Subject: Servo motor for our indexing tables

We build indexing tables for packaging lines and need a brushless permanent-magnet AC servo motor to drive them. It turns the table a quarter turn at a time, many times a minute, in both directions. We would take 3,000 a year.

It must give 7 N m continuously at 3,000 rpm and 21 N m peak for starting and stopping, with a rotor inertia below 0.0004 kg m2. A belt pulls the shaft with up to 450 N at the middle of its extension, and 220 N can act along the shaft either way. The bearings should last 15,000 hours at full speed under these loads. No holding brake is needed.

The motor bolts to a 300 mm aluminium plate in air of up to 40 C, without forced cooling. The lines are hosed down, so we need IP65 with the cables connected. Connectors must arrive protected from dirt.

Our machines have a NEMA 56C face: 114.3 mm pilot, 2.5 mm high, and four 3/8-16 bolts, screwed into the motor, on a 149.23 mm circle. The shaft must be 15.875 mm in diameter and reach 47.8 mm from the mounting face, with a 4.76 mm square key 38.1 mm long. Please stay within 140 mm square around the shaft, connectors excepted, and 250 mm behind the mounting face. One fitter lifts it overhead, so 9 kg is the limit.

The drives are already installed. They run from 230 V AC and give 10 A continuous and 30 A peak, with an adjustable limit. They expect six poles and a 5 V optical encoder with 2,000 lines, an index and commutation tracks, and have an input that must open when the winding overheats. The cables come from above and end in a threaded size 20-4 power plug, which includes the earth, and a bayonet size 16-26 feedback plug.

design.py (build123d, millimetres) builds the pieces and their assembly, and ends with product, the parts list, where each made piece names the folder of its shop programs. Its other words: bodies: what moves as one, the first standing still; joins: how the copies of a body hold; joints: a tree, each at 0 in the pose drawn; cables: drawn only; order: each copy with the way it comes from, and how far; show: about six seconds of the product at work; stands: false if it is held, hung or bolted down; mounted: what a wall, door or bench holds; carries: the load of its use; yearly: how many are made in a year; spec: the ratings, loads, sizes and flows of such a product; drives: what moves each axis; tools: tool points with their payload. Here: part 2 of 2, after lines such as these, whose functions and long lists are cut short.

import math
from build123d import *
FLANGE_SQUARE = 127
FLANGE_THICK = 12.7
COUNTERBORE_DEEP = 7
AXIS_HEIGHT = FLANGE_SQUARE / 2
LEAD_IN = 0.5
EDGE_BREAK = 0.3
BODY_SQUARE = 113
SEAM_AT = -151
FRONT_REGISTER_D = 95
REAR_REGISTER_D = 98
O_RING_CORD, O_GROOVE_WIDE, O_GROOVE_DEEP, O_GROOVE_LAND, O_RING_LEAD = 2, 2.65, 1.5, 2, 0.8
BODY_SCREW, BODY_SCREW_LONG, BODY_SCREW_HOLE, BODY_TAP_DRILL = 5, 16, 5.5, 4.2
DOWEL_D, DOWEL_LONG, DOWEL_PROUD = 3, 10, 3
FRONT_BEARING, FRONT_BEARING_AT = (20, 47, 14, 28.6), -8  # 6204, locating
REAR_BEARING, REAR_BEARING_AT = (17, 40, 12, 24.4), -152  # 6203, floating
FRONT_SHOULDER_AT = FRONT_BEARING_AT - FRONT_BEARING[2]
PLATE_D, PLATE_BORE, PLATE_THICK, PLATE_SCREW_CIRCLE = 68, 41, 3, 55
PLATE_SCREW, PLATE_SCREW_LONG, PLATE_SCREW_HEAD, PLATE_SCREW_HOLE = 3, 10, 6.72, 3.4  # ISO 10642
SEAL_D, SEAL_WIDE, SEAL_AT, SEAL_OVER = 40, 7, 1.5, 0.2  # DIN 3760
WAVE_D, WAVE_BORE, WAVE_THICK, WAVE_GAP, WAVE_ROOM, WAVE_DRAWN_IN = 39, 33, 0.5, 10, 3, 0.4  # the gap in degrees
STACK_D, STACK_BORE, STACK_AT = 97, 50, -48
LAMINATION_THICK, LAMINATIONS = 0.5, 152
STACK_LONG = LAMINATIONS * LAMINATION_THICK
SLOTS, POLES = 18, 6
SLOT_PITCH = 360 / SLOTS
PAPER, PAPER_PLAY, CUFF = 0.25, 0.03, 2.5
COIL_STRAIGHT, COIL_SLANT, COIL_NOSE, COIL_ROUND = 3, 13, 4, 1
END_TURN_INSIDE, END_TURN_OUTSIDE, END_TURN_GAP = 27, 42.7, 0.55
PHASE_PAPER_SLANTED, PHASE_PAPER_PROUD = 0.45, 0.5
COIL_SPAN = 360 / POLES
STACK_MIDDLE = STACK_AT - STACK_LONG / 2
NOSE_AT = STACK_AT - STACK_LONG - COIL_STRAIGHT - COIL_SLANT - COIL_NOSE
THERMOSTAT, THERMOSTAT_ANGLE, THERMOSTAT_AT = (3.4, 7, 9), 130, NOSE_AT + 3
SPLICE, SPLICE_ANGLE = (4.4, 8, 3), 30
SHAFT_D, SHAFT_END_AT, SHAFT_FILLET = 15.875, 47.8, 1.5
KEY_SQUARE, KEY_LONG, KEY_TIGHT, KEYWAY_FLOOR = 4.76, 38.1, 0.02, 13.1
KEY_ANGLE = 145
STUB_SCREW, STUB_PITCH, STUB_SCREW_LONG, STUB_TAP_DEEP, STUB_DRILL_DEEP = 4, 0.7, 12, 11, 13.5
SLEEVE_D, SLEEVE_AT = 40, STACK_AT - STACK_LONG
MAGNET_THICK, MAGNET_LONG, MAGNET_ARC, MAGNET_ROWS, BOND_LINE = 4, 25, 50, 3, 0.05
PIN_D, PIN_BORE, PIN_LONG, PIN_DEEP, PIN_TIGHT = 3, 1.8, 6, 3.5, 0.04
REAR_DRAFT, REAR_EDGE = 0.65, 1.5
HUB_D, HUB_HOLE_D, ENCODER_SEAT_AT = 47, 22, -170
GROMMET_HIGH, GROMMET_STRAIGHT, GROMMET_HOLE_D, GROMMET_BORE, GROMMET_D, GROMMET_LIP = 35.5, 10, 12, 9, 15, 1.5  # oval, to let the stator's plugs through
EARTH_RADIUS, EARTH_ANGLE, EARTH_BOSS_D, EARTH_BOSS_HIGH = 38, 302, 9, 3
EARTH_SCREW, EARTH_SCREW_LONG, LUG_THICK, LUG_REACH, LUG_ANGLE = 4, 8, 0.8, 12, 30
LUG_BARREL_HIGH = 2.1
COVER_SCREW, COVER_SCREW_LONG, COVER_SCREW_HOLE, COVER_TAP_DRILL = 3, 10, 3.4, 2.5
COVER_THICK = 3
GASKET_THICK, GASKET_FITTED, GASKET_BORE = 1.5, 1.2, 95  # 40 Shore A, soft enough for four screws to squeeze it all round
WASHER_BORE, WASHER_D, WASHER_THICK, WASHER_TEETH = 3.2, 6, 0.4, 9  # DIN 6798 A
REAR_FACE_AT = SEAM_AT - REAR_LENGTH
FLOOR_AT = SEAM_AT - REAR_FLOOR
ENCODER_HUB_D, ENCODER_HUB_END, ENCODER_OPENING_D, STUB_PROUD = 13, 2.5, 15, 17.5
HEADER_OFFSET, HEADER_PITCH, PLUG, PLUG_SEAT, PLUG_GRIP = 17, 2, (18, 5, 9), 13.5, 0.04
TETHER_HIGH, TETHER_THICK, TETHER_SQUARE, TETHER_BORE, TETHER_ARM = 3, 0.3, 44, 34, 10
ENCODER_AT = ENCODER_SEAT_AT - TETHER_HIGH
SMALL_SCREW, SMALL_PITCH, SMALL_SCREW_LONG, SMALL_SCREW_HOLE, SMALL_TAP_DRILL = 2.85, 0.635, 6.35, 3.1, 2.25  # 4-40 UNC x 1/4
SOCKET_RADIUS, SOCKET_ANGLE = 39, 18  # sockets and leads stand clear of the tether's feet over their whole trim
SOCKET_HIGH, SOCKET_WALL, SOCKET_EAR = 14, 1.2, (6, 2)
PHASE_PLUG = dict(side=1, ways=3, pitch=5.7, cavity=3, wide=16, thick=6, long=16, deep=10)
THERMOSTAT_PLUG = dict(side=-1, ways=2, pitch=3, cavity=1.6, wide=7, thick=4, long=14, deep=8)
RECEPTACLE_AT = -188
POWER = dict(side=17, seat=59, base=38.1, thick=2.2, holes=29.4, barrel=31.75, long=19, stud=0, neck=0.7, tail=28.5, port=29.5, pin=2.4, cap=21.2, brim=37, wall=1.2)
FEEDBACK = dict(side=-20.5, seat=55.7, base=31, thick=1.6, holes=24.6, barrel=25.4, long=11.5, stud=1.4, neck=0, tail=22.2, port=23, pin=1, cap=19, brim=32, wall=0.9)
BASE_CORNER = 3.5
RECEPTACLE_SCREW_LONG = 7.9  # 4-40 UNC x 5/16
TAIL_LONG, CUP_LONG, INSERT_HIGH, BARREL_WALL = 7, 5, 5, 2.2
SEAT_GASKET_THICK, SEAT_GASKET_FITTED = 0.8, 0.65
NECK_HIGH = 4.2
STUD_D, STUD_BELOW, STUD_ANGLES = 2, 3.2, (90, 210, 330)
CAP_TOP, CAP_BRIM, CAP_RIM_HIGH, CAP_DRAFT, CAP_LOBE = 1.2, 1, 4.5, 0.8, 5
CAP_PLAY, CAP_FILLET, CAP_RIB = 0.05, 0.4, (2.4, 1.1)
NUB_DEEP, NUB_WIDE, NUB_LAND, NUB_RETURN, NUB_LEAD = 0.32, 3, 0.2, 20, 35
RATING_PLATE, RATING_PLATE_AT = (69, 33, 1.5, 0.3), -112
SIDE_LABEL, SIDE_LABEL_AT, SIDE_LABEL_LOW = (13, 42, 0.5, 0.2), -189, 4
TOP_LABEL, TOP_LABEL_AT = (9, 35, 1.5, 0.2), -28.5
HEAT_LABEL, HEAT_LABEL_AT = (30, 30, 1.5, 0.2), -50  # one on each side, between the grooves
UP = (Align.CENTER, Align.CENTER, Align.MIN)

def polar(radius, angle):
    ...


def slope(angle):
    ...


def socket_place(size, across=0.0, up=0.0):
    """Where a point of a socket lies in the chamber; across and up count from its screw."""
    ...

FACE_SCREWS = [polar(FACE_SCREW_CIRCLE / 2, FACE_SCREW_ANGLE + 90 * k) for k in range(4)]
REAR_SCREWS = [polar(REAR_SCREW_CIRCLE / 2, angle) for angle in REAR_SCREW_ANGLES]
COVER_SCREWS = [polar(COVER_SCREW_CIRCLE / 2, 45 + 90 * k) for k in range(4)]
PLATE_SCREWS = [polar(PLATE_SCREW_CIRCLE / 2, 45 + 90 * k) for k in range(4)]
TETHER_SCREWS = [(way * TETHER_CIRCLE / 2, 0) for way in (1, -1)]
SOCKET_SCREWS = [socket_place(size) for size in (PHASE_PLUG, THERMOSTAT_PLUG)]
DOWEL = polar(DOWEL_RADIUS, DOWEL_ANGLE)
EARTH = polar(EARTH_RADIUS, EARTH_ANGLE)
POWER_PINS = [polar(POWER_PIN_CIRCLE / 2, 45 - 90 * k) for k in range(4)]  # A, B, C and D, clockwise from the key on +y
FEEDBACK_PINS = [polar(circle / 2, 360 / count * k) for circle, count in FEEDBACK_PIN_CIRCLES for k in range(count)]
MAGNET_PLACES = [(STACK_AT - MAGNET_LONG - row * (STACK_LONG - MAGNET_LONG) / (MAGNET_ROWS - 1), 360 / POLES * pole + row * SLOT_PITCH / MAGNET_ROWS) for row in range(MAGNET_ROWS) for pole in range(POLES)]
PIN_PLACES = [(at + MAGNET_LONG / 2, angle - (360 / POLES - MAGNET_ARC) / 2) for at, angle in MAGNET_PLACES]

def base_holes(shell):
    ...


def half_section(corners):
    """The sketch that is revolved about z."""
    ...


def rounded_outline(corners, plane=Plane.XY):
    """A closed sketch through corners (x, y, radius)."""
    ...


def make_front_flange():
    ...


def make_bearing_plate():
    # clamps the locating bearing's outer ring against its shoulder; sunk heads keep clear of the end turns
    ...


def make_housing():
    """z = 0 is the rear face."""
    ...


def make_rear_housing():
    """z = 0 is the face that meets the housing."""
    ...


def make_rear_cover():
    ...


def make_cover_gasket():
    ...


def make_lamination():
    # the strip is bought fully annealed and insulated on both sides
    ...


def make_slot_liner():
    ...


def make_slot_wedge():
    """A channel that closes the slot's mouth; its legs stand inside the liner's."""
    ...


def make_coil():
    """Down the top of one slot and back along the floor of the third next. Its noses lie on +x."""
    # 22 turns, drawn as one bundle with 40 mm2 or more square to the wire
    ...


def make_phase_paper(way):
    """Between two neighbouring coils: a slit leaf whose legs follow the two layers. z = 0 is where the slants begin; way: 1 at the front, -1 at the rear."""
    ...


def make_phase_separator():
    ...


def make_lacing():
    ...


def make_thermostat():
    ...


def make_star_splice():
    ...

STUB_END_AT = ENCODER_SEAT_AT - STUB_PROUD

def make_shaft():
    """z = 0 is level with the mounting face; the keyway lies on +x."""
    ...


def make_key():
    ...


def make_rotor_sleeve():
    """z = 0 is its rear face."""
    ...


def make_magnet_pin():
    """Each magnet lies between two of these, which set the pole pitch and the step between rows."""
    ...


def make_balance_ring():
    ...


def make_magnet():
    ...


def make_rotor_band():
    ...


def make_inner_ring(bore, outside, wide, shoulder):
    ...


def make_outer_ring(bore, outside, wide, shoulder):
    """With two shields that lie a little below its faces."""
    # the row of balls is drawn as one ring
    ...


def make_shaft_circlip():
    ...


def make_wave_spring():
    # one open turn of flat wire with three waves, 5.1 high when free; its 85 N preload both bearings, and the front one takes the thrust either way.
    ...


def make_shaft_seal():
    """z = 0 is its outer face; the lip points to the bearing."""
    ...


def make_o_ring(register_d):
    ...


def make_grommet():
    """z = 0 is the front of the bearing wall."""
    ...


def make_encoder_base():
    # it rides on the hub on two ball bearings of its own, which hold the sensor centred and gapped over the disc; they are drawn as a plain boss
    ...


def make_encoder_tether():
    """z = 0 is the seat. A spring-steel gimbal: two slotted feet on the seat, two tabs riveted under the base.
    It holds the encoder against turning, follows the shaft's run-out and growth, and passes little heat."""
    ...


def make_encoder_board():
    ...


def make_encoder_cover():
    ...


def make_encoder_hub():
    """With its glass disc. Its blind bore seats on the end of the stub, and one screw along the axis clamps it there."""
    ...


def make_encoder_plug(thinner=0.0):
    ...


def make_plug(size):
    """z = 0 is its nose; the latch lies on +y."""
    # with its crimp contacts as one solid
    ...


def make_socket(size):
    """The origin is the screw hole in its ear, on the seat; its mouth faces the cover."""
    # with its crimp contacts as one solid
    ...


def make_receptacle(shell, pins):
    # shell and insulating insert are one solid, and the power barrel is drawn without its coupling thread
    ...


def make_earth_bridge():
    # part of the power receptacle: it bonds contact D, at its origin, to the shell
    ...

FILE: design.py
def make_contact(shell):
    # pin above the insert, solder cup below
    r, end, tip = shell["pin"] / 2, -TAIL_LONG - CUP_LONG, shell["thick"] + shell["long"] - 3
    with BuildPart() as contact:
        revolve(half_section([(0, end), (r + 0.3, end), (r + 0.3, INSERT_HIGH), (r, INSERT_HIGH), (r, tip, r / 2), (0, tip)]), Axis.Z)
    return contact.part


def make_seat_gasket(shell):
    with BuildPart() as gasket:
        with BuildSketch():
            RectangleRounded(shell["base"], shell["base"], BASE_CORNER)
            Circle(shell["port"] / 2, mode=Mode.SUBTRACT)
            with Locations(*base_holes(shell)):
                Circle(SMALL_SCREW_HOLE / 2, mode=Mode.SUBTRACT)
        extrude(amount=SEAT_GASKET_THICK)
    return gasket.part


def cap_outline(shell, grow):
    """Round over a threaded barrel, and drawn out into three shallow lobes over bayonet studs."""
    # the lobes are the shape that a round cap takes once it is pushed over the studs; here they are moulded in
    r = shell["barrel"] / 2 + CAP_PLAY
    if not shell["stud"]:
        with BuildSketch() as outline:
            Circle(r + grow)
        return outline.sketch
    centre = r + shell["stud"] + 0.1 - CAP_LOBE
    flank = math.acos((r - CAP_LOBE) / centre)
    lobe, between = centre + (CAP_LOBE + grow) / math.cos(flank), (r + grow) / math.cos(math.pi / 3 - flank)
    return rounded_outline([corner for angle in STUD_ANGLES for corner in ((*polar(lobe, angle), CAP_LOBE + grow), (*polar(between, angle + 60), r + grow))])


def cap_cone(shell, grow, long):
    """The skirt's inside or outside, which widens toward its mouth."""
    with BuildPart() as cone:
        loft([cap_outline(shell, grow), Pos(0, 0, -long) * cap_outline(shell, grow + long * slope(CAP_DRAFT))], ruled=True)
    return cone.part


def cap_skirt(shell):
    return shell["cap"] - CAP_RIM_HIGH


def cap_hollow(shell):
    # three nubs catch behind the thread or the studs. The skirt bends over them without stretching, so a light pull takes it off
    skirt, barrel_end, edge = cap_skirt(shell), shell["thick"] + shell["long"] - shell["cap"], shell["barrel"] / 2 + shell["stud"]
    catch = (barrel_end - STUD_BELOW - STUD_D / 2 if shell["stud"] else shell["thick"] + NECK_HIGH - shell["cap"]) - 2 * CAP_PLAY
    crest, root = catch - NUB_DEEP / slope(NUB_RETURN), NUB_DEEP + LEAD_IN
    nub = rounded_outline([(edge + LEAD_IN, crest + root / slope(NUB_RETURN), 0), (edge - NUB_DEEP, crest, 0), (edge - NUB_DEEP, crest - NUB_LAND, 0),
                           (edge + LEAD_IN, crest - NUB_LAND - root / slope(NUB_LEAD), 0)], Plane.XZ)
    with BuildPart() as hollow:
        add(cap_cone(shell, 0, skirt))
        fillet(hollow.edges().group_by(Axis.Z)[-1], CAP_FILLET)
        for angle in STUD_ANGLES:
            extrude(Rot(Z=angle) * nub, NUB_WIDE / 2, both=True, mode=Mode.SUBTRACT)
        # on the short bayonet barrel the cap stands on three ribs
        if shell["stud"]:
            with BuildSketch(), PolarLocations(shell["barrel"] / 2, len(STUD_ANGLES), STUD_ANGLES[0] + 60):
                Rectangle(2 * CAP_RIB[0], CAP_RIB[1])
            extrude(amount=barrel_end, taper=CAP_DRAFT, mode=Mode.SUBTRACT)
    return hollow.part


def make_dust_cap(shell):
    """z = 0 is the underside of its top."""
    brim = shell["brim"] / 2
    with BuildPart() as cap:
        revolve(half_section([(0, CAP_TOP), (brim, CAP_TOP, EDGE_BREAK), (brim, CAP_TOP - CAP_BRIM), (shell["barrel"] / 2, 0), (0, 0)]), Axis.Z)
        with Locations((0, 0, LEAD_IN)):
            add(cap_cone(shell, shell["wall"], cap_skirt(shell) + LEAD_IN))
        fillet(cap.edges(Select.NEW), CAP_FILLET)
        add(cap_hollow(shell), mode=Mode.SUBTRACT)
    return cap.part


def make_label(long, wide, corner, thick):
    with BuildPart() as label:
        with BuildSketch():
            RectangleRounded(long, wide, corner)
        extrude(amount=thick)
    return label.part


# ================================================================ fasteners

def make_cap_screw(d, long, head_d, key):
    with BuildPart() as screw:
        revolve(half_section([(0, -long), (d / 2, -long, 0.12 * d), (d / 2, 0), (head_d / 2, 0), (head_d / 2, d, 0.08 * d), (0, d)]), Axis.Z)
        with BuildSketch(Plane.XY.offset(d)):
            RegularPolygon(key / 2, 6, major_radius=False)
        extrude(amount=-0.55 * d, mode=Mode.SUBTRACT)
    return screw.part


def make_cover_screw():
    with BuildPart() as screw:
        revolve(half_section([(0, -COVER_SCREW_LONG), (COVER_SCREW / 2, -COVER_SCREW_LONG, 0.35), (COVER_SCREW / 2, 0), (2.85, 0), (2.85, 0.4), (2.3, 1.2), (1.4, 1.65), (0, 1.65)]), Axis.Z)
        with BuildSketch(Plane.XY.offset(1.65)):
            RegularPolygon(1, 6, major_radius=False)
        extrude(amount=-1.1, mode=Mode.SUBTRACT)
    return screw.part


def make_plate_screw():
    with BuildPart() as screw:
        revolve(half_section([(0, -PLATE_SCREW_LONG), (PLATE_SCREW / 2, -PLATE_SCREW_LONG, 0.35), (PLATE_SCREW / 2, (PLATE_SCREW - PLATE_SCREW_HEAD) / 2), (PLATE_SCREW_HEAD / 2, 0), (0, 0)]), Axis.Z)
        with BuildSketch():
            RegularPolygon(1, 6, major_radius=False)
        extrude(amount=-1.3, mode=Mode.SUBTRACT)
    return screw.part


def make_toothed_washer():
    """It locks its screw, and its teeth cut through the paint, which earths the cover."""
    with BuildPart() as washer:
        with BuildSketch():
            Circle(WASHER_D / 2)
            Circle(WASHER_BORE / 2, mode=Mode.SUBTRACT)
            with PolarLocations(WASHER_D / 2, WASHER_TEETH):
                Rectangle(1.4, 0.4, mode=Mode.SUBTRACT)
        extrude(amount=WASHER_THICK)
    return washer.part


def make_dowel():
    with BuildPart() as dowel:
        Cylinder(DOWEL_D / 2, DOWEL_LONG, align=UP)
        chamfer(dowel.edges().filter_by(GeomType.CIRCLE), EDGE_BREAK)
    return dowel.part


def make_earth_lug():
    """Toothed ring terminal; its barrel lies on +x."""
    with BuildPart() as lug:
        with BuildSketch():
            Circle(4)
            Rectangle(LUG_REACH, 3.4, align=(Align.MIN, Align.CENTER))
            Circle(EARTH_SCREW / 2 + 0.15, mode=Mode.SUBTRACT)
        extrude(amount=LUG_THICK)
        with BuildSketch(Plane.YZ.offset(LUG_REACH)):
            with Locations((0, LUG_BARREL_HIGH)):
                Circle(1.9)
        extrude(amount=-6)
    return lug.part


# ================================================================ places

def station(at, angle=0.0, place=(0, 0)):
    """On the shaft's axis or beside it, z toward the drive end; angles count from +y toward the top."""
    return Pos(at, place[0], AXIS_HEIGHT + place[1]) * Location(Plane.YZ) * Rot(Z=angle)


def rearward(at, angle=0.0, place=(0, 0)):
    return station(at, angle, place) * Rot(X=180)


def on_roof(shell, high=0.0, place=(0, 0)):
    """Upright, high above the underside of a receptacle's base."""
    return Pos(RECEPTACLE_AT + place[0], shell["side"] + place[1], AXIS_HEIGHT + shell["seat"] + SEAT_GASKET_FITTED + high)


def on_rib(size):
    """A socket's place, beside the encoder."""
    return rearward(ENCODER_SEAT_AT, 180 + size["side"] * SOCKET_ANGLE, socket_place(size))


def in_socket(size):
    return on_rib(size) * Pos(0, SOCKET_HIGH, size["long"] - size["deep"])


SLOT_ANGLES = [SLOT_PITCH * k for k in range(SLOTS)]
NOSE_ANGLES = [angle + COIL_SPAN / 2 for angle in SLOT_ANGLES]
O_RING_MIDDLE = O_GROOVE_LAND + O_GROOVE_WIDE / 2
COVER_AT = REAR_FACE_AT - GASKET_FITTED
EARTH_AT = FLOOR_AT - EARTH_BOSS_HIGH

if __name__ == "__main__":
    lamination, liner, wedge, coil = make_lamination(), make_slot_liner(), make_slot_wedge(), make_coil()
    separator, lacing, magnet, balance_ring = make_phase_separator(), make_lacing(), make_magnet(), make_balance_ring()
    body_screw, small_screw = make_cap_screw(BODY_SCREW, BODY_SCREW_LONG, 8.5, 4), make_cap_screw(SMALL_SCREW, SMALL_SCREW_LONG, 4.65, 2.38)
    sealing_screw, receptacle_screw = make_cap_screw(BODY_SCREW, BODY_SCREW_LONG, 8.5, 4), make_cap_screw(SMALL_SCREW, RECEPTACLE_SCREW_LONG, 4.65, 2.38)
    cover_screw, plate_screw, washer, dowel = make_cover_screw(), make_plate_screw(), make_toothed_washer(), make_dowel()
    front_phase_paper, rear_phase_paper, magnet_pin = make_phase_paper(1), make_phase_paper(-1), make_magnet_pin()
    power_contact, feedback_contact = make_contact(POWER), make_contact(FEEDBACK)
    encoder = rearward(ENCODER_AT)
    side_label_y = -BODY_SQUARE / 2 + (SIDE_LABEL_AT - REAR_FACE_AT) * slope(REAR_DRAFT)
    heat_label = make_label(*HEAT_LABEL)

    assembly = Compound(children=[
        station(0) * make_front_flange(),  # Front flange-1
        station(SEAM_AT) * make_housing(),  # Housing-1
        station(SEAM_AT) * make_rear_housing(),  # Rear housing-1
        rearward(COVER_AT + (GASKET_THICK + GASKET_FITTED) / 2) * make_cover_gasket(),  # Cover gasket-1
        rearward(COVER_AT) * make_rear_cover(),  # Rear cover-1
        *[station(-COUNTERBORE_DEEP, 0, at) * body_screw for at in FACE_SCREWS],  # Body screw
        *[rearward(FLOOR_AT, 0, at) * sealing_screw for at in REAR_SCREWS],  # Sealing screw
        *[rearward(COVER_AT - COVER_THICK, 0, at) * washer for at in COVER_SCREWS],  # Toothed washer
        *[rearward(COVER_AT - COVER_THICK - WASHER_THICK, 0, at) * cover_screw for at in COVER_SCREWS],  # Cover screw
        rearward(DOWEL_PROUD - FLANGE_THICK, 0, DOWEL) * dowel,  # Dowel-1
        station(SEAM_AT - DOWEL_PROUD, 0, DOWEL) * dowel,  # Dowel-2
        station(-FLANGE_THICK - O_RING_MIDDLE) * make_o_ring(FRONT_REGISTER_D),  # Front O-ring-1
        station(SEAM_AT + O_RING_MIDDLE) * make_o_ring(REAR_REGISTER_D),  # Rear O-ring-1

        *[station(STACK_AT - (k + 1) * LAMINATION_THICK) * lamination for k in range(LAMINATIONS)],  # Lamination
        *[station(STACK_MIDDLE, angle) * liner for angle in SLOT_ANGLES],  # Slot liner
        *[station(STACK_MIDDLE, angle) * wedge for angle in SLOT_ANGLES],  # Slot wedge
        *[station(STACK_MIDDLE, angle) * coil for angle in NOSE_ANGLES],  # Coil
        *[station(STACK_AT + COIL_STRAIGHT, angle) * front_phase_paper for angle in SLOT_ANGLES],  # Front phase paper
        *[station(STACK_AT - STACK_LONG - COIL_STRAIGHT, angle) * rear_phase_paper for angle in SLOT_ANGLES],  # Rear phase paper
        station(STACK_AT + COIL_STRAIGHT - PAPER_PLAY) * separator,  # Phase separator-1
        rearward(STACK_AT - STACK_LONG - COIL_STRAIGHT + PAPER_PLAY) * separator,  # Phase separator-2
        station(STACK_AT + COIL_STRAIGHT + 1) * lacing,  # Lacing-1
        rearward(STACK_AT - STACK_LONG - COIL_STRAIGHT - 1) * lacing,  # Lacing-2
        station(THERMOSTAT_AT, THERMOSTAT_ANGLE) * Pos(END_TURN_OUTSIDE + PAPER_PLAY, 0) * make_thermostat(),  # Thermostat-1
        station(NOSE_AT, SPLICE_ANGLE) * Pos(GROMMET_HIGH, 0) * make_star_splice(),  # Star splice-1

        station(0, KEY_ANGLE) * make_shaft(),  # Shaft-1
        station(SHAFT_END_AT, KEY_ANGLE) * Pos(KEYWAY_FLOOR - SHAFT_D / 2, 0) * make_key(),  # Key-1
        station(SLEEVE_AT) * make_rotor_sleeve(),  # Rotor sleeve-1
        station(STACK_AT) * balance_ring,  # Balance ring-1
        rearward(STACK_AT - STACK_LONG) * balance_ring,  # Balance ring-2
        *[station(at, angle) * Pos(SLEEVE_D / 2 - PIN_DEEP, 0) * Rot(Y=90) * magnet_pin for at, angle in PIN_PLACES],  # Magnet pin
        *[station(at, angle) * magnet for at, angle in MAGNET_PLACES],  # Magnet
        rearward(STACK_AT) * make_rotor_band(),  # Rotor band-1

        rearward(FRONT_BEARING_AT) * make_inner_ring(*FRONT_BEARING),  # Front bearing inner-1
        rearward(FRONT_BEARING_AT) * make_outer_ring(*FRONT_BEARING),  # Front bearing outer-1
        rearward(REAR_BEARING_AT) * make_inner_ring(*REAR_BEARING),  # Rear bearing inner-1
        rearward(REAR_BEARING_AT) * make_outer_ring(*REAR_BEARING),  # Rear bearing outer-1
        station(FRONT_BEARING_AT) * make_shaft_circlip(),  # Shaft circlip-1
        rearward(FRONT_SHOULDER_AT) * make_bearing_plate(),  # Bearing plate-1
        *[rearward(FRONT_SHOULDER_AT - PLATE_THICK, 0, at) * plate_screw for at in PLATE_SCREWS],  # Plate screw
        station(REAR_BEARING_AT - REAR_BEARING[2] - WAVE_ROOM / 2) * make_wave_spring(),  # Wave spring-1
        station(SEAL_AT) * make_shaft_seal(),  # Shaft seal-1

        encoder * make_encoder_base(),  # Encoder base-1
        encoder * make_encoder_board(),  # Encoder board-1
        encoder * make_encoder_cover(),  # Encoder cover-1
        encoder * make_encoder_hub(),  # Encoder hub-1
        rearward(ENCODER_SEAT_AT) * make_encoder_tether(),  # Encoder tether-1
        rearward(STUB_END_AT - ENCODER_HUB_END) * make_cap_screw(STUB_SCREW, STUB_SCREW_LONG, 7, 3),  # Encoder screw-1
        encoder * Pos(0, HEADER_OFFSET, PLUG_SEAT) * make_encoder_plug(),  # Encoder plug-1
        *[rearward(ENCODER_SEAT_AT - TETHER_THICK, 0, at) * small_screw for at in TETHER_SCREWS],  # Small screw
        *[rearward(ENCODER_SEAT_AT - SOCKET_EAR[1], 0, at) * small_screw for at in SOCKET_SCREWS],  # Small screw
        on_rib(PHASE_PLUG) * make_socket(PHASE_PLUG),  # Phase socket-1
        in_socket(PHASE_PLUG) * make_plug(PHASE_PLUG),  # Phase plug-1
        on_rib(THERMOSTAT_PLUG) * make_socket(THERMOSTAT_PLUG),  # Thermostat socket-1
        in_socket(THERMOSTAT_PLUG) * make_plug(THERMOSTAT_PLUG),  # Thermostat plug-1

        station(SEAM_AT, 0, (0, GROMMET_HIGH)) * make_grommet(),  # Grommet-1
        rearward(EARTH_AT, LUG_ANGLE, EARTH) * make_earth_lug(),  # Earth lug-1
        rearward(EARTH_AT - LUG_THICK, 0, EARTH) * make_cap_screw(EARTH_SCREW, EARTH_SCREW_LONG, 7, 3),  # Earth screw-1
        on_roof(POWER, -(SEAT_GASKET_THICK + SEAT_GASKET_FITTED) / 2) * make_seat_gasket(POWER),  # Power gasket-1
        on_roof(FEEDBACK, -(SEAT_GASKET_THICK + SEAT_GASKET_FITTED) / 2) * make_seat_gasket(FEEDBACK),  # Feedback gasket-1
        on_roof(POWER) * make_receptacle(POWER, POWER_PINS),  # Power receptacle-1
        on_roof(FEEDBACK) * make_receptacle(FEEDBACK, FEEDBACK_PINS),  # Feedback receptacle-1
        *[on_roof(POWER, 0, at) * power_contact for at in POWER_PINS],  # Power contact
        on_roof(POWER, -TAIL_LONG, POWER_PINS[3]) * Rot(Z=135) * make_earth_bridge(),  # Earth bridge-1
        *[on_roof(FEEDBACK, 0, at) * feedback_contact for at in FEEDBACK_PINS],  # Feedback contact
        *[on_roof(shell, shell["thick"], at) * receptacle_screw for shell in (POWER, FEEDBACK) for at in base_holes(shell)],  # Receptacle screw
        on_roof(POWER, POWER["cap"]) * make_dust_cap(POWER),  # Power cap-1
        on_roof(FEEDBACK, FEEDBACK["cap"]) * make_dust_cap(FEEDBACK),  # Feedback cap-1

        Pos(RATING_PLATE_AT, -BODY_SQUARE / 2, AXIS_HEIGHT) * Rot(X=90) * make_label(*RATING_PLATE),  # Rating plate-1
        Pos(SIDE_LABEL_AT, side_label_y, AXIS_HEIGHT - SIDE_LABEL_LOW) * Rot(Z=REAR_DRAFT) * Rot(X=90) * make_label(*SIDE_LABEL),  # Side label-1
        Pos(TOP_LABEL_AT, 0, AXIS_HEIGHT + BODY_SQUARE / 2) * make_label(*TOP_LABEL),  # Top label-1
        Pos(HEAT_LABEL_AT, -BODY_SQUARE / 2, AXIS_HEIGHT) * Rot(X=90) * heat_label,  # Heat label-1
        Pos(HEAT_LABEL_AT, BODY_SQUARE / 2, AXIS_HEIGHT) * Rot(Z=180) * Rot(X=90) * heat_label,  # Heat label-2
    ])


# ================================================================ leads

def spot(at, y, z, way):
    """A point of a lead and its direction there; z counts from the shaft's axis."""
    return ["frame", [at, y, AXIS_HEIGHT + z], list(way)]


def round_spot(at, radius, angle, sense=1):
    """The same for a lead that runs round the axis."""
    return spot(at, *polar(radius, angle), (0, *polar(sense, angle + 90)))


def cup(shell, pin):
    return RECEPTACLE_AT + pin[0], shell["side"] + pin[1], shell["seat"] + SEAT_GASKET_FITTED - TAIL_LONG - CUP_LONG


def lead(d, colour, *points):
    return {"d": d, "finish": colour + " plastic", "through": list(points)}


BACK, FORTH, RISE = (-1, 0, 0), (1, 0, 0), (0, 0, 1)
PHASE_WIRE, LINK_WIRE, SIGNAL_WIRE = 2.1, 1.4, 1  # 16 AWG PTFE, sleeved winding wire, 26 AWG PTFE
FIRST_COILS, LINK_LANES = (70, 90, 110), (29.5, 32, 39)
GROMMET_BACK, PAPERS_AT = FLOOR_AT - GROMMET_LIP, NOSE_AT - PHASE_PAPER_PROUD
FORWARD_PINS = sorted(FEEDBACK_PINS, key=lambda pin: -pin[0])


def cavity_place(size, k):
    return socket_place(size, (k - (size["ways"] - 1) / 2) * size["pitch"], SOCKET_HIGH)


def plug_back(size):
    return ENCODER_SEAT_AT - 2 * size["long"] + size["deep"]


def phase_leads():
    """From the first coil of each phase, through the grommet and in a slack loop to the plug; from its socket up to pins A, B and C."""
    leads = []
    for k, (angle, colour, pin) in enumerate(zip(FIRST_COILS[::-1], ("blue", "black", "brown"), POWER_PINS[2::-1])):
        side, (across, high), plug_at = k - 1, cavity_place(PHASE_PLUG, k), plug_back(PHASE_PLUG)
        lane, (x, y, z) = side * 1.5 * PHASE_WIRE, cup(POWER, pin)
        start = round_spot(PAPERS_AT - PHASE_WIRE / 2, GROMMET_HIGH, angle, side) if side else spot(NOSE_AT, 0, GROMMET_HIGH, BACK)
        leads.append(lead(PHASE_WIRE, colour, start, spot(SEAM_AT - 3, lane, GROMMET_HIGH, BACK), spot(GROMMET_BACK, lane, GROMMET_HIGH, BACK),
                          spot(plug_at - 3, lane, GROMMET_HIGH - 2 + 2.5 * side, BACK), spot(plug_at - 15, lane + 14, GROMMET_HIGH - 4 + 2.5 * side, (0, 1, -0.3)),
                          spot(plug_at - 11, across - 4, high + 2, (0.7, 0.8, -0.4)), spot(plug_at, across, high, FORTH)))
        leads.append(lead(PHASE_WIRE, colour, spot(ENCODER_SEAT_AT, across, high, FORTH), spot(ENCODER_SEAT_AT + 7.5, across - 7, high + 2.5, (0, -1, 0.4)),
                          spot(ENCODER_SEAT_AT, across - 14, high + 6, (-1, -0.1, 0.3)), spot(x + 2.5, y + 1, z - 7, (-0.7, -0.3, 1)), spot(x, y, z, RISE)))
    return leads


def coil_links():
    """Six coils in series to a phase, every other one reversed. Neighbouring slots lie 60 electrical degrees apart, so the middle phase
    enters its coils the other way round, which sets the three 120 apart. Their ends meet in the star splice, which sits on the middle one."""
    at, links = PAPERS_AT - LINK_WIRE / 2, []
    for first, lane in zip(FIRST_COILS, LINK_LANES):
        for k in range(POLES - 1):
            start = first + k * COIL_SPAN
            links.append(lead(LINK_WIRE, "white", *[round_spot(at, lane, start + turn) for turn in (2, COIL_SPAN / 2, COIL_SPAN - 2)]))
    for side in (-1, 1):
        links.append(lead(LINK_WIRE, "white", round_spot(at, GROMMET_HIGH, SPLICE_ANGLE + side * SLOT_PITCH, -side), round_spot(at - 0.5, GROMMET_HIGH, SPLICE_ANGLE + side * 6.5, -side)))
    return links


def earth_lead():
    """From pin D, behind the encoder, down to the lug. It is the longest of the four, so that it breaks last."""
    barrel, way = polar(LUG_REACH, LUG_ANGLE), polar(-1, LUG_ANGLE)
    x, y, z = cup(POWER, POWER_PINS[3])
    return lead(PHASE_WIRE, "green", spot(x, y, z, (0, 0, -1)), spot(x - 6, y + 1, 18, (0, 0, -1)), spot(x + 2, y + 13, -10, (1, 0.6, -0.6)), spot(EARTH_AT - 13, 39, -20.5, FORTH),
                spot(EARTH_AT - LUG_BARREL_HIGH, EARTH[0] + barrel[0], EARTH[1] + barrel[1], (0, *way)))


def signal_leads():
    """Fifteen wires from the encoder's plug, in a slack loop behind it. Nine of the 26 contacts stay free."""
    leads, plug_at = [], ENCODER_AT - PLUG_SEAT - PLUG[2]
    colours = ("blue", "green", "white", "yellow", "orange", "brown", "grey", "red", "black")
    for k, pin in enumerate(sorted(FORWARD_PINS[-15:], key=lambda pin: pin[1])):
        across, row = (k // 2 - 3.5) * HEADER_PITCH, (k % 2 - 0.5) * HEADER_PITCH
        x, y, z = cup(FEEDBACK, pin)
        loop = plug_at - 9 + row
        leads.append(lead(SIGNAL_WIRE, colours[k % len(colours)], spot(plug_at, across, row - HEADER_OFFSET, BACK), spot(loop, across * 0.8 - 2, -6, (0, -0.4, 1)),
                          spot(loop, across * 0.8 - 18, 22, (0, -0.3, 1)), spot((loop + x) / 2, y, 33, (1, 0, 0.7)), spot(x, y, z, RISE)))
    return leads

def thermostat_leads():
    """Through the grommet to their plug, and from its socket up to two feedback contacts."""
    leads = []
    for k, pin in enumerate(sorted(FORWARD_PINS[:2], key=lambda pin: pin[1])):
        side, (across, high), plug_at = 2 * k - 1, cavity_place(THERMOSTAT_PLUG, k), plug_back(THERMOSTAT_PLUG)
        lane, (x, y, z) = side * 0.6 - 6.5, cup(FEEDBACK, pin)
        leads.append(lead(SIGNAL_WIRE, "yellow", spot(THERMOSTAT_AT, *polar(END_TURN_OUTSIDE + 1.2, THERMOSTAT_ANGLE - 2 * side), BACK),
                          round_spot(NOSE_AT - 4, 42 - side * 0.6, THERMOSTAT_ANGLE - 10 - 2 * side, -1), spot(SEAM_AT - 1.5, lane, GROMMET_HIGH + 1, (-1, 0.2, 0)),
                          spot(GROMMET_BACK, lane, GROMMET_HIGH + 1, BACK), spot(plug_at + 6, lane - 12, 29 + side, (-1, -0.4, -0.1)),
                          spot(plug_at - 6 - side, across + 6, high + 2, (0, -1, -0.3)), spot(plug_at, across, high, FORTH)))
        leads.append(lead(SIGNAL_WIRE, "yellow", spot(ENCODER_SEAT_AT, across, high, FORTH), spot(ENCODER_SEAT_AT + 5, across + 3, high + 4, (0, 0.7, 1)),
                          spot(x + 6, y - 1, z - 9, (-1, 0.3, 0.7)), spot(x, y, z, RISE)))
    return leads


# ================================================================ product

def copies(piece, count):
    return [f"{piece}-{k + 1}" for k in range(count)]


def made(folder, material, finish, **more):
    return {"folder": folder, "material": material, "finish": finish, **more}


def bought(name, material, finish, grams, **more):
    return {"bought": name, "material": material, "finish": finish, "grams": grams, **more}


def bought_screw(name, material, finish, grams, d, pitch, long):
    return bought(name, material, finish, grams, threads=[{"male": True, "d": d, "pitch": pitch, "from": [0, 0, 0], "to": [0, 0, -long]}])


def put(names, way, travel):
    return {"put": [names] if isinstance(names, str) else names, "from": list(way), "travel": travel}


def in_place(name, how):
    return {"put": [name], "in_place": how}


def outward(angle):
    return (0, *polar(1, angle))


BLACK, PAPER_COLOUR = "#23262b paint", "#e9dfc0 plastic"
PLATED = "blackened steel"  # conductive black zinc-nickel
ENCODER = "hollow-shaft optical encoder with bearings and tether, 2000 lines, index, 6-pole commutation, RS-422, 5 V 250 mA, 120 C"
POWER_RECEPTACLE = "box receptacle JL04V-2E20-4PE-B (MS3102 20-4P), 4 contacts 23 A, contact D bonded to the shell"
FEEDBACK_RECEPTACLE = "box receptacle MS3112E16-26P, bayonet, 26 signal contacts"
PHASE_PAPER = "aramid paper tape 0.25 x 30, class H, 17 mm"
STACK, LINERS, WEDGES, COILS = copies("Lamination", LAMINATIONS), copies("Slot liner", SLOTS), copies("Slot wedge", SLOTS), copies("Coil", SLOTS)
MAGNETS, POWER_CONTACTS, FEEDBACK_CONTACTS = copies("Magnet", len(MAGNET_PLACES)), copies("Power contact", len(POWER_PINS)), copies("Feedback contact", len(FEEDBACK_PINS))
MAGNET_PINS, FRONT_PAPERS, REAR_PAPERS = copies("Magnet pin", len(PIN_PLACES)), copies("Front phase paper", SLOTS), copies("Rear phase paper", SLOTS)
RATED_TORQUE, PEAK_TORQUE, RATED_RPM, RADIAL_LOAD, AXIAL_LOAD = 7, 21, 3000, 450, 220

product = {
    "name": "Brushless AC servo motor, 127 mm flange",
    "yearly": 3000,
    "stands": False,
    "mounted": ["Front flange-1"],
    "pieces": {
        "Front flange": made("front_flange", "aluminium A356", "aluminium"),
        "Housing": made("housing", "aluminium 6063-T6", BLACK, inside="aluminium"),
        "Rear housing": made("rear_housing", "aluminium A380", BLACK),
        "Rear cover": made("rear_cover", "aluminium 5052-H32", BLACK),
        "Cover gasket": made("cover_gasket", "silicone", "black rubber"),
        "Bearing plate": made("bearing_plate", "mild steel S235", "zinc steel"),
        "Lamination": made("lamination", "electrical steel M400-50A", "steel"),
        "Slot liner": made("slot_liner", "card", PAPER_COLOUR),
        "Slot wedge": made("slot_wedge", "card", PAPER_COLOUR, flexible=True),
        "Phase separator": made("phase_separator", "card", PAPER_COLOUR, flexible=True),
        # the seal's track is induction hardened to at least 45 HRC, clear of the circlip's groove, then ground
        "Shaft": made("shaft", "steel C45", "steel"),
        "Rotor sleeve": made("rotor_sleeve", "structural steel S355", "steel"),
        "Balance ring": made("balance_ring", "aluminium 6061-T6", "aluminium"),
        "Power cap": made("power_cap", "LDPE", "#e03c40 plastic"),
        "Feedback cap": made("feedback_cap", "LDPE", "#eef03c plastic"),
        "Rating plate": made("rating_plate", "aluminium 1050-H14", "aluminium"),
        "Side label": made("side_label", "PET", "white plastic"),
        "Top label": made("top_label", "PET", "white plastic"),
        "Heat label": bought("hot-surface warning label ISO 7010 W017, 30 x 30, polyester, 150 C", "PET", "yellow plastic", 0.2),
        "Coil": bought("enamelled copper winding wire 1.25 mm, grade 2, class H, 6.1 m", "copper", "copper", 67),
        "Front phase paper": bought(PHASE_PAPER, "card", PAPER_COLOUR, 0.1, flexible=True),
        "Rear phase paper": bought(PHASE_PAPER, "card", PAPER_COLOUR, 0.1, flexible=True),
        "Lacing": bought("glass lacing tape 3 mm", "fabric", "white plastic", 1),
        "Thermostat": bought("winding thermostat, normally closed, opens at 140 C", "PBT-GF30", "grey plastic", 1),
        "Star splice": bought("insulated crimp splice 4 mm2", "copper", "blue plastic", 0.5),
        "Magnet": bought("NdFeB arc magnet N42UH, 4 x 25 x 50 degrees, nickel plated, not magnetised", "steel", "nickel", 14.4),
        "Magnet pin": bought("spring pin ISO 8752 3x6", "stainless spring steel 301", "stainless steel", 0.2),
        "Rotor band": bought("aramid roving in epoxy", "fabric", "#c8a028 plastic", 7),
        "Key": bought("square key ANSI B17.1 3/16 x 1 1/2", "steel C45", "steel", 7),
        # both bearings are 2Z/C3: shielded, with the wider clearance that their k5 seats and the warm rotor need, and greased for life with polyurea grease
        "Front bearing inner": {"bought": "BEARING 6204"},
        "Front bearing outer": {"bought": "BEARING 6204"},
        "Rear bearing inner": {"bought": "BEARING 6203"},
        "Rear bearing outer": {"bought": "BEARING 6203"},
        "Shaft circlip": bought("circlip DIN 471 20x1.2", "spring steel", "blackened steel", 1.3, flexible=True),
        "Wave spring": bought("bearing preload wave spring 33x39, one turn of 0.5, free height 5.1, 85 N at 3", "spring steel", "blackened steel", 1.3, flexible=True),
        "Shaft seal": bought("radial shaft seal DIN 3760 AS 20x40x7 FKM, greased between its lips", "rubber FKM", "#3a2a26 rubber", 10),
        "Front O-ring": {"bought": "ORING 92x2", "material": "rubber FKM"},
        "Rear O-ring": {"bought": "ORING 95x2", "material": "rubber FKM"},
        "Grommet": bought("oval grommet 9 x 19 for a 12 x 22 slot in a 5 mm wall", "silicone", "black rubber", 1.5),
        "Encoder base": bought(ENCODER, "aluminium A380", "aluminium", 32),
        "Encoder board": bought(ENCODER, "FR4", "#1c6b3a plastic", 12),
        "Encoder cover": bought(ENCODER, "PPS-GF40", "black plastic", 9),
        "Encoder hub": bought(ENCODER, "stainless steel 303", "stainless steel", 16),
        "Encoder tether": bought(ENCODER, "stainless spring steel 301", "stainless steel", 3),
        "Encoder plug": bought("keyed crimp plug, 2 x 8 ways at 2 mm, 125 C", "PPS-GF40", "white plastic", 1),
        "Phase plug": bought("keyed latching crimp plug, 3 ways at 5.7 mm, 600 V 26 A, 125 C", "PA6-GF30 V0", "black plastic", 4),
        "Phase socket": bought("keyed crimp socket with ear, 3 ways at 5.7 mm, 600 V 26 A, 125 C", "PA6-GF30 V0", "black plastic", 4),
        "Thermostat plug": bought("keyed latching crimp plug, 2 ways at 3 mm, 250 V 3 A, 125 C", "PA6-GF30 V0", "white plastic", 0.7),
        "Thermostat socket": bought("keyed crimp socket with ear, 2 ways at 3 mm, 250 V 3 A, 125 C", "PA6-GF30 V0", "white plastic", 1.2),
        "Power receptacle": bought(POWER_RECEPTACLE, "aluminium A380", PLATED, 30),
        "Power contact": bought(POWER_RECEPTACLE, "brass C360", "silver", 1.5),
        "Earth bridge": bought(POWER_RECEPTACLE, "brass C260", "silver", 0.2),
        "Feedback receptacle": bought(FEEDBACK_RECEPTACLE, "aluminium A380", PLATED, 15),
        "Feedback contact": bought(FEEDBACK_RECEPTACLE, "brass C360", "gold", 0.3),
        "Power gasket": bought("conductive flange gasket, nickel-graphite silicone, shell size 20", "silicone", "black rubber", 1.1),
        "Feedback gasket": bought("conductive flange gasket, nickel-graphite silicone, shell size 16", "silicone", "black rubber", 0.8),
        "Earth lug": bought("toothed ring terminal M4, 1.5 mm2", "copper", "tin", 1),
        "Earth screw": {"bought": "ISO4762 M4x8"},
        "Cover screw": {"bought": "ISO7380 M3x10", "finish": "blackened steel"},
        "Toothed washer": bought("toothed lock washer DIN 6798 A 3.2", "spring steel", "zinc steel", 0.05),
        # the screws below go in with medium thread locker
        "Body screw": {"bought": "ISO4762 M5x16"},
        "Plate screw": {"bought": "ISO10642 M3x10"},
        "Encoder screw": {"bought": "ISO4762 M4x12"},
        "Small screw": bought_screw("socket cap screw 4-40 UNC x 1/4", "alloy steel 42CrMo4", "blackened steel", 0.6, SMALL_SCREW, SMALL_PITCH, SMALL_SCREW_LONG),
        # these two close holes that lead into the encoder's chamber; the O-ring in the underside of the head is not drawn
        "Sealing screw": bought_screw("self-sealing socket cap screw M5x16 with O-ring", "alloy steel 42CrMo4", "blackened steel", 4, BODY_SCREW, 0.8, BODY_SCREW_LONG),
        "Receptacle screw": bought_screw("self-sealing socket cap screw 4-40 UNC x 5/16 with O-ring", "alloy steel 42CrMo4", "blackened steel", 0.6, SMALL_SCREW, SMALL_PITCH, RECEPTACLE_SCREW_LONG),
        "Dowel": {"bought": "ISO2338 3x10"},
    },
    "bodies": {
        "frame": ["Front flange-1"],
        "rotor": ["Shaft-1", "Key-1", "Rotor sleeve-1", "Balance ring-1", "Balance ring-2", *MAGNET_PINS, *MAGNETS, "Rotor band-1",
                  "Front bearing inner-1", "Rear bearing inner-1", "Shaft circlip-1", "Encoder hub-1", "Encoder screw-1"],
    },
    "joins": [
        *[[a, b, "weld"] for a, b in zip(STACK, STACK[1:])],  # three TIG beads along the notches, which are not drawn
        *[[name, "Housing-1", "press"] for name in STACK],  # shrink fit
        # varnish, which bonds each of these to all that it touches; one neighbour is named for each
        *[[name, STACK[0], "glue"] for name in LINERS],
        *[[coil, paper, "glue"] for papers in (LINERS[SLOTS // POLES:] + LINERS, WEDGES) for coil, paper in zip(COILS, papers)],
        *[[paper, coil, "glue"] for papers in (FRONT_PAPERS, REAR_PAPERS) for paper, coil in zip(papers, COILS[-1:] + COILS)],
        *[[name, "Coil-1", "glue"] for name in copies("Phase separator", 2)],
        *[[name, "Coil-1", "tie"] for name in copies("Lacing", 2)],  # round all the coils
        ["Thermostat-1", COILS[NOSE_ANGLES.index(THERMOSTAT_ANGLE)], "glue"],
        ["Star splice-1", COILS[NOSE_ANGLES.index(SPLICE_ANGLE)], "glue"],
        # sleeve and balance rings are heated and shrunk on
        *[[name, "Shaft-1", "press"] for name in ("Rotor sleeve-1", "Balance ring-1", "Balance ring-2", "Front bearing inner-1", "Rear bearing inner-1", "Key-1")],
        *[[name, "Rotor sleeve-1", "press"] for name in MAGNET_PINS],
        *[[name, "Rotor sleeve-1", "glue"] for name in MAGNETS],
        ["Rotor band-1", "Magnet-1", "glue"],  # to all the magnets
        ["Shaft circlip-1", "Shaft-1", "snap"],
        ["Shaft seal-1", "Front flange-1", "press"],
        *[[name, "Housing-1", "press"] for name in copies("Dowel", 2)],
        ["Grommet-1", "Rear housing-1", "snap"],
        ["Encoder plug-1", "Encoder board-1", "press"],  # the header's friction lock
        ["Phase plug-1", "Phase socket-1", "snap"],
        ["Thermostat plug-1", "Thermostat socket-1", "snap"],
        ["Power cap-1", "Power receptacle-1", "snap"],
        ["Feedback cap-1", "Feedback receptacle-1", "snap"],
        ["Rating plate-1", "Housing-1", "glue"],
        ["Top label-1", "Housing-1", "glue"],
        *[[name, "Housing-1", "glue"] for name in copies("Heat label", 2)],
        ["Side label-1", "Rear housing-1", "glue"],
    ],
    "joints": [{"name": "shaft", "type": "hinge", "on": "frame", "moves": "rotor", "at": [0, 0, AXIS_HEIGHT], "axis": [1, 0, 0]}],
    # 132 turns a phase in 1.3 mWb a pole give 1.04 N m per ampere and 63 V per 1,000 rpm; hot, 0.92 N m per ampere.
    # At 140 C the peak current sets 560 kA/m against the magnets, which bear 700.
    # The rated torque holds on a 300 mm aluminium plate in air of 40 C: 185 W of loss bring the frame to 105 C and the winding to 130 C.
    # All coils and magnets drive; one of each is named
    "drives": [{"joint": "shaft", "by": ["Coil-1", "Magnet-1"], "rated": RATED_TORQUE, "peak": PEAK_TORQUE, "speed": RATED_RPM * 6, "brake": False}],
    "tools": [{"on": "Shaft-1", "at": [SHAFT_END_AT / 2, 0, AXIS_HEIGHT], "payload_kg": round(RADIAL_LOAD / 9.81)}],
    "carries": [{"on": ["Shaft-1"], "newtons": RADIAL_LOAD}],
    # The drive, with its fuses, contactor and stop button, stands in a cabinet; the leads end at the two receptacles.
    # Motor rail: drive output, 3 x 230 V, 7.6 A rated, 24 A peak -> power pins A, B, C -> 16 AWG leads -> phase socket and plug -> six coils a phase -> star splice.
    # Earth: power pin D -> 16 AWG lead -> lug under its own screw on the bearing wall -> bare joint faces -> housing and flange; toothed washers -> cover.
    # Shells: pin D -> earth bridge -> power shell. Both shells are plated and stand on conductive gaskets on bare seats, which also earths the cable screens.
    # Encoder rail: drive, 5 V, 250 mA -> two supply and two common wires -> plug -> encoder board.
    # Encoder signals: A, B and index as RS-422 pairs, three commutation tracks, position and case -> plug -> feedback pins -> the drive's encoder input.
    # Thermostat: the drive's 24 V, 10 mA fault input -> two feedback pins -> thermostat socket and plug -> thermostat; open, it stops the drive. There is no brake and no fan.
    # Each receptacle is wired on the bench, and its socket, plug or lug goes in through its port. The sleeves over the soldered joints are not drawn
    "cables": [*phase_leads(), *coil_links(), earth_lead(), *signal_leads(), *thermostat_leads()],
    "order": [
        {"group": "stator", "steps": [
            {"put": [STACK[0]]},
            *[put(name, BACK, 1) for name in STACK[1:]],
            put(LINERS, BACK, 85),
            *[in_place(name, "wound") for name in COILS],
            # wedges and papers go in while the end turns are still loose
            *[in_place(name, "threaded") for name in WEDGES + copies("Phase separator", 2) + FRONT_PAPERS + REAR_PAPERS],
            put("Star splice-1", BACK, 10),
            put("Thermostat-1", outward(THERMOSTAT_ANGLE), 10),
            *[in_place(name, "tied") for name in copies("Lacing", 2)],
        ]},
        {"group": "rotor", "steps": [
            {"put": ["Shaft-1"]},
            put("Balance ring-1", BACK, 150),
            put("Rotor sleeve-1", BACK, 145),
            put("Balance ring-2", BACK, 70),
            *[put(name, outward(angle), 10) for name, (_, angle) in zip(MAGNET_PINS, PIN_PLACES)],
            # the magnets are bonded and banded dead; the whole rotor is then magnetised with six poles, and balanced
            *[put(name, outward(angle + MAGNET_ARC / 2), 15) for name, (_, angle) in zip(MAGNETS, MAGNET_PLACES)],
            in_place("Rotor band-1", "wound"),
            put(["Rear bearing inner-1", "Rear bearing outer-1"], BACK, 40),
        ]},
        {"group": "drive end", "steps": [
            {"put": ["Front flange-1"]},
            put(["Front bearing inner-1", "Front bearing outer-1"], BACK, 25),
            put("Bearing plate-1", BACK, 10),
            put(copies("Plate screw", 4), BACK, 20),
            put("Front O-ring-1", BACK, 20),
            put("@rotor", BACK, 80),
            put("Shaft circlip-1", FORTH, 60),  # ring and seal go on over a sleeve that covers keyway and seal track
            put("Shaft seal-1", FORTH, 60),
        ]},
        {"group": "rear end", "steps": [
            {"put": ["Rear housing-1"]},
            put("Grommet-1", FORTH, 20),
            put("Rear O-ring-1", FORTH, 15),
            put("Wave spring-1", FORTH, 30),
        ]},
        {"put": ["@stator"]},
        put("Housing-1", FORTH, 122),  # at 180 C, slid over the stack up to its shoulder, with the leads on top
        put("Dowel-1", FORTH, 15),
        put("Dowel-2", BACK, 15),
        put("@drive end", FORTH, 180),  # held at both ends against the magnets' pull: by the flange, and by a guide rod in the stub
        put(copies("Body screw", 4), FORTH, 30),
        put("@rear end", BACK, 50),  # the stator's two plugs go ahead through the grommet
        put(copies("Sealing screw", 4), BACK, 80),
        # direct current from phase A to B holds the rotor while the hub is clamped with its index at the mark;
        # the tether is then trimmed in its slots until the first commutation track switches, and screwed down
        put(["Encoder base-1", "Encoder board-1", "Encoder cover-1", "Encoder hub-1", "Encoder tether-1"], BACK, 50),
        put("Encoder screw-1", BACK, 40),
        put(["Small screw-1", "Small screw-2"], BACK, 55),
        put(["Power gasket-1", "Feedback gasket-1"], RISE, 10),
        put(["Power receptacle-1", *POWER_CONTACTS, "Earth bridge-1"], RISE, 20),
        put(["Feedback receptacle-1", *FEEDBACK_CONTACTS], RISE, 45),
        put(copies("Receptacle screw", 8), RISE, 40),
        put("Earth lug-1", BACK, 60),
        put("Earth screw-1", BACK, 70),
        put(["Phase socket-1", "Thermostat socket-1"], BACK, 50),
        put(["Small screw-3", "Small screw-4"], BACK, 55),
        put(["Phase plug-1", "Thermostat plug-1"], BACK, 40),
        put("Encoder plug-1", BACK, 35),
        put("Cover gasket-1", BACK, 10),
        put("Rear cover-1", BACK, 10),
        put(copies("Toothed washer", 4), BACK, 5),
        put(copies("Cover screw", 4), BACK, 15),
        put("Key-1", outward(KEY_ANGLE), 10),
        put(["Rating plate-1", "Side label-1"], (0, -1, 0), 15),
        put("Top label-1", RISE, 15),
        put("Heat label-1", (0, -1, 0), 15),
        put("Heat label-2", (0, 1, 0), 15),
        put("Feedback cap-1", RISE, 30),
        put("Power cap-1", RISE, 30),
    ],
    "show": [{"move": {"shaft": 90}, "seconds": 0.6}, {"move": {"shaft": 180}, "seconds": 0.6}, {"move": {"shaft": 270}, "seconds": 0.6},
             {"move": {"shaft": 1080}, "seconds": 2.2}, {"move": {"shaft": 0}, "seconds": 2}],
    "spec": {
        "grams": 7800,
        "size": [SHAFT_END_AT - COVER_AT + COVER_THICK + WASHER_THICK + 1.65, FLANGE_SQUARE, None],
        "volts": 230, "watts": 2200, "ip": 65,
        "mates": [["Front flange-1", "PCD 149.23"]],
        "loads": [{"joint": "shaft", "newton_metres": PEAK_TORQUE},
                  {"on": "Shaft-1", "newtons": RADIAL_LOAD, "way": [0, 0, -1], "at": [SHAFT_END_AT / 2, 0, AXIS_HEIGHT]},
                  {"on": "Shaft-1", "newtons": AXIAL_LOAD, "way": [-1, 0, 0], "at": [SHAFT_END_AT, 0, AXIS_HEIGHT]}],
    },
}
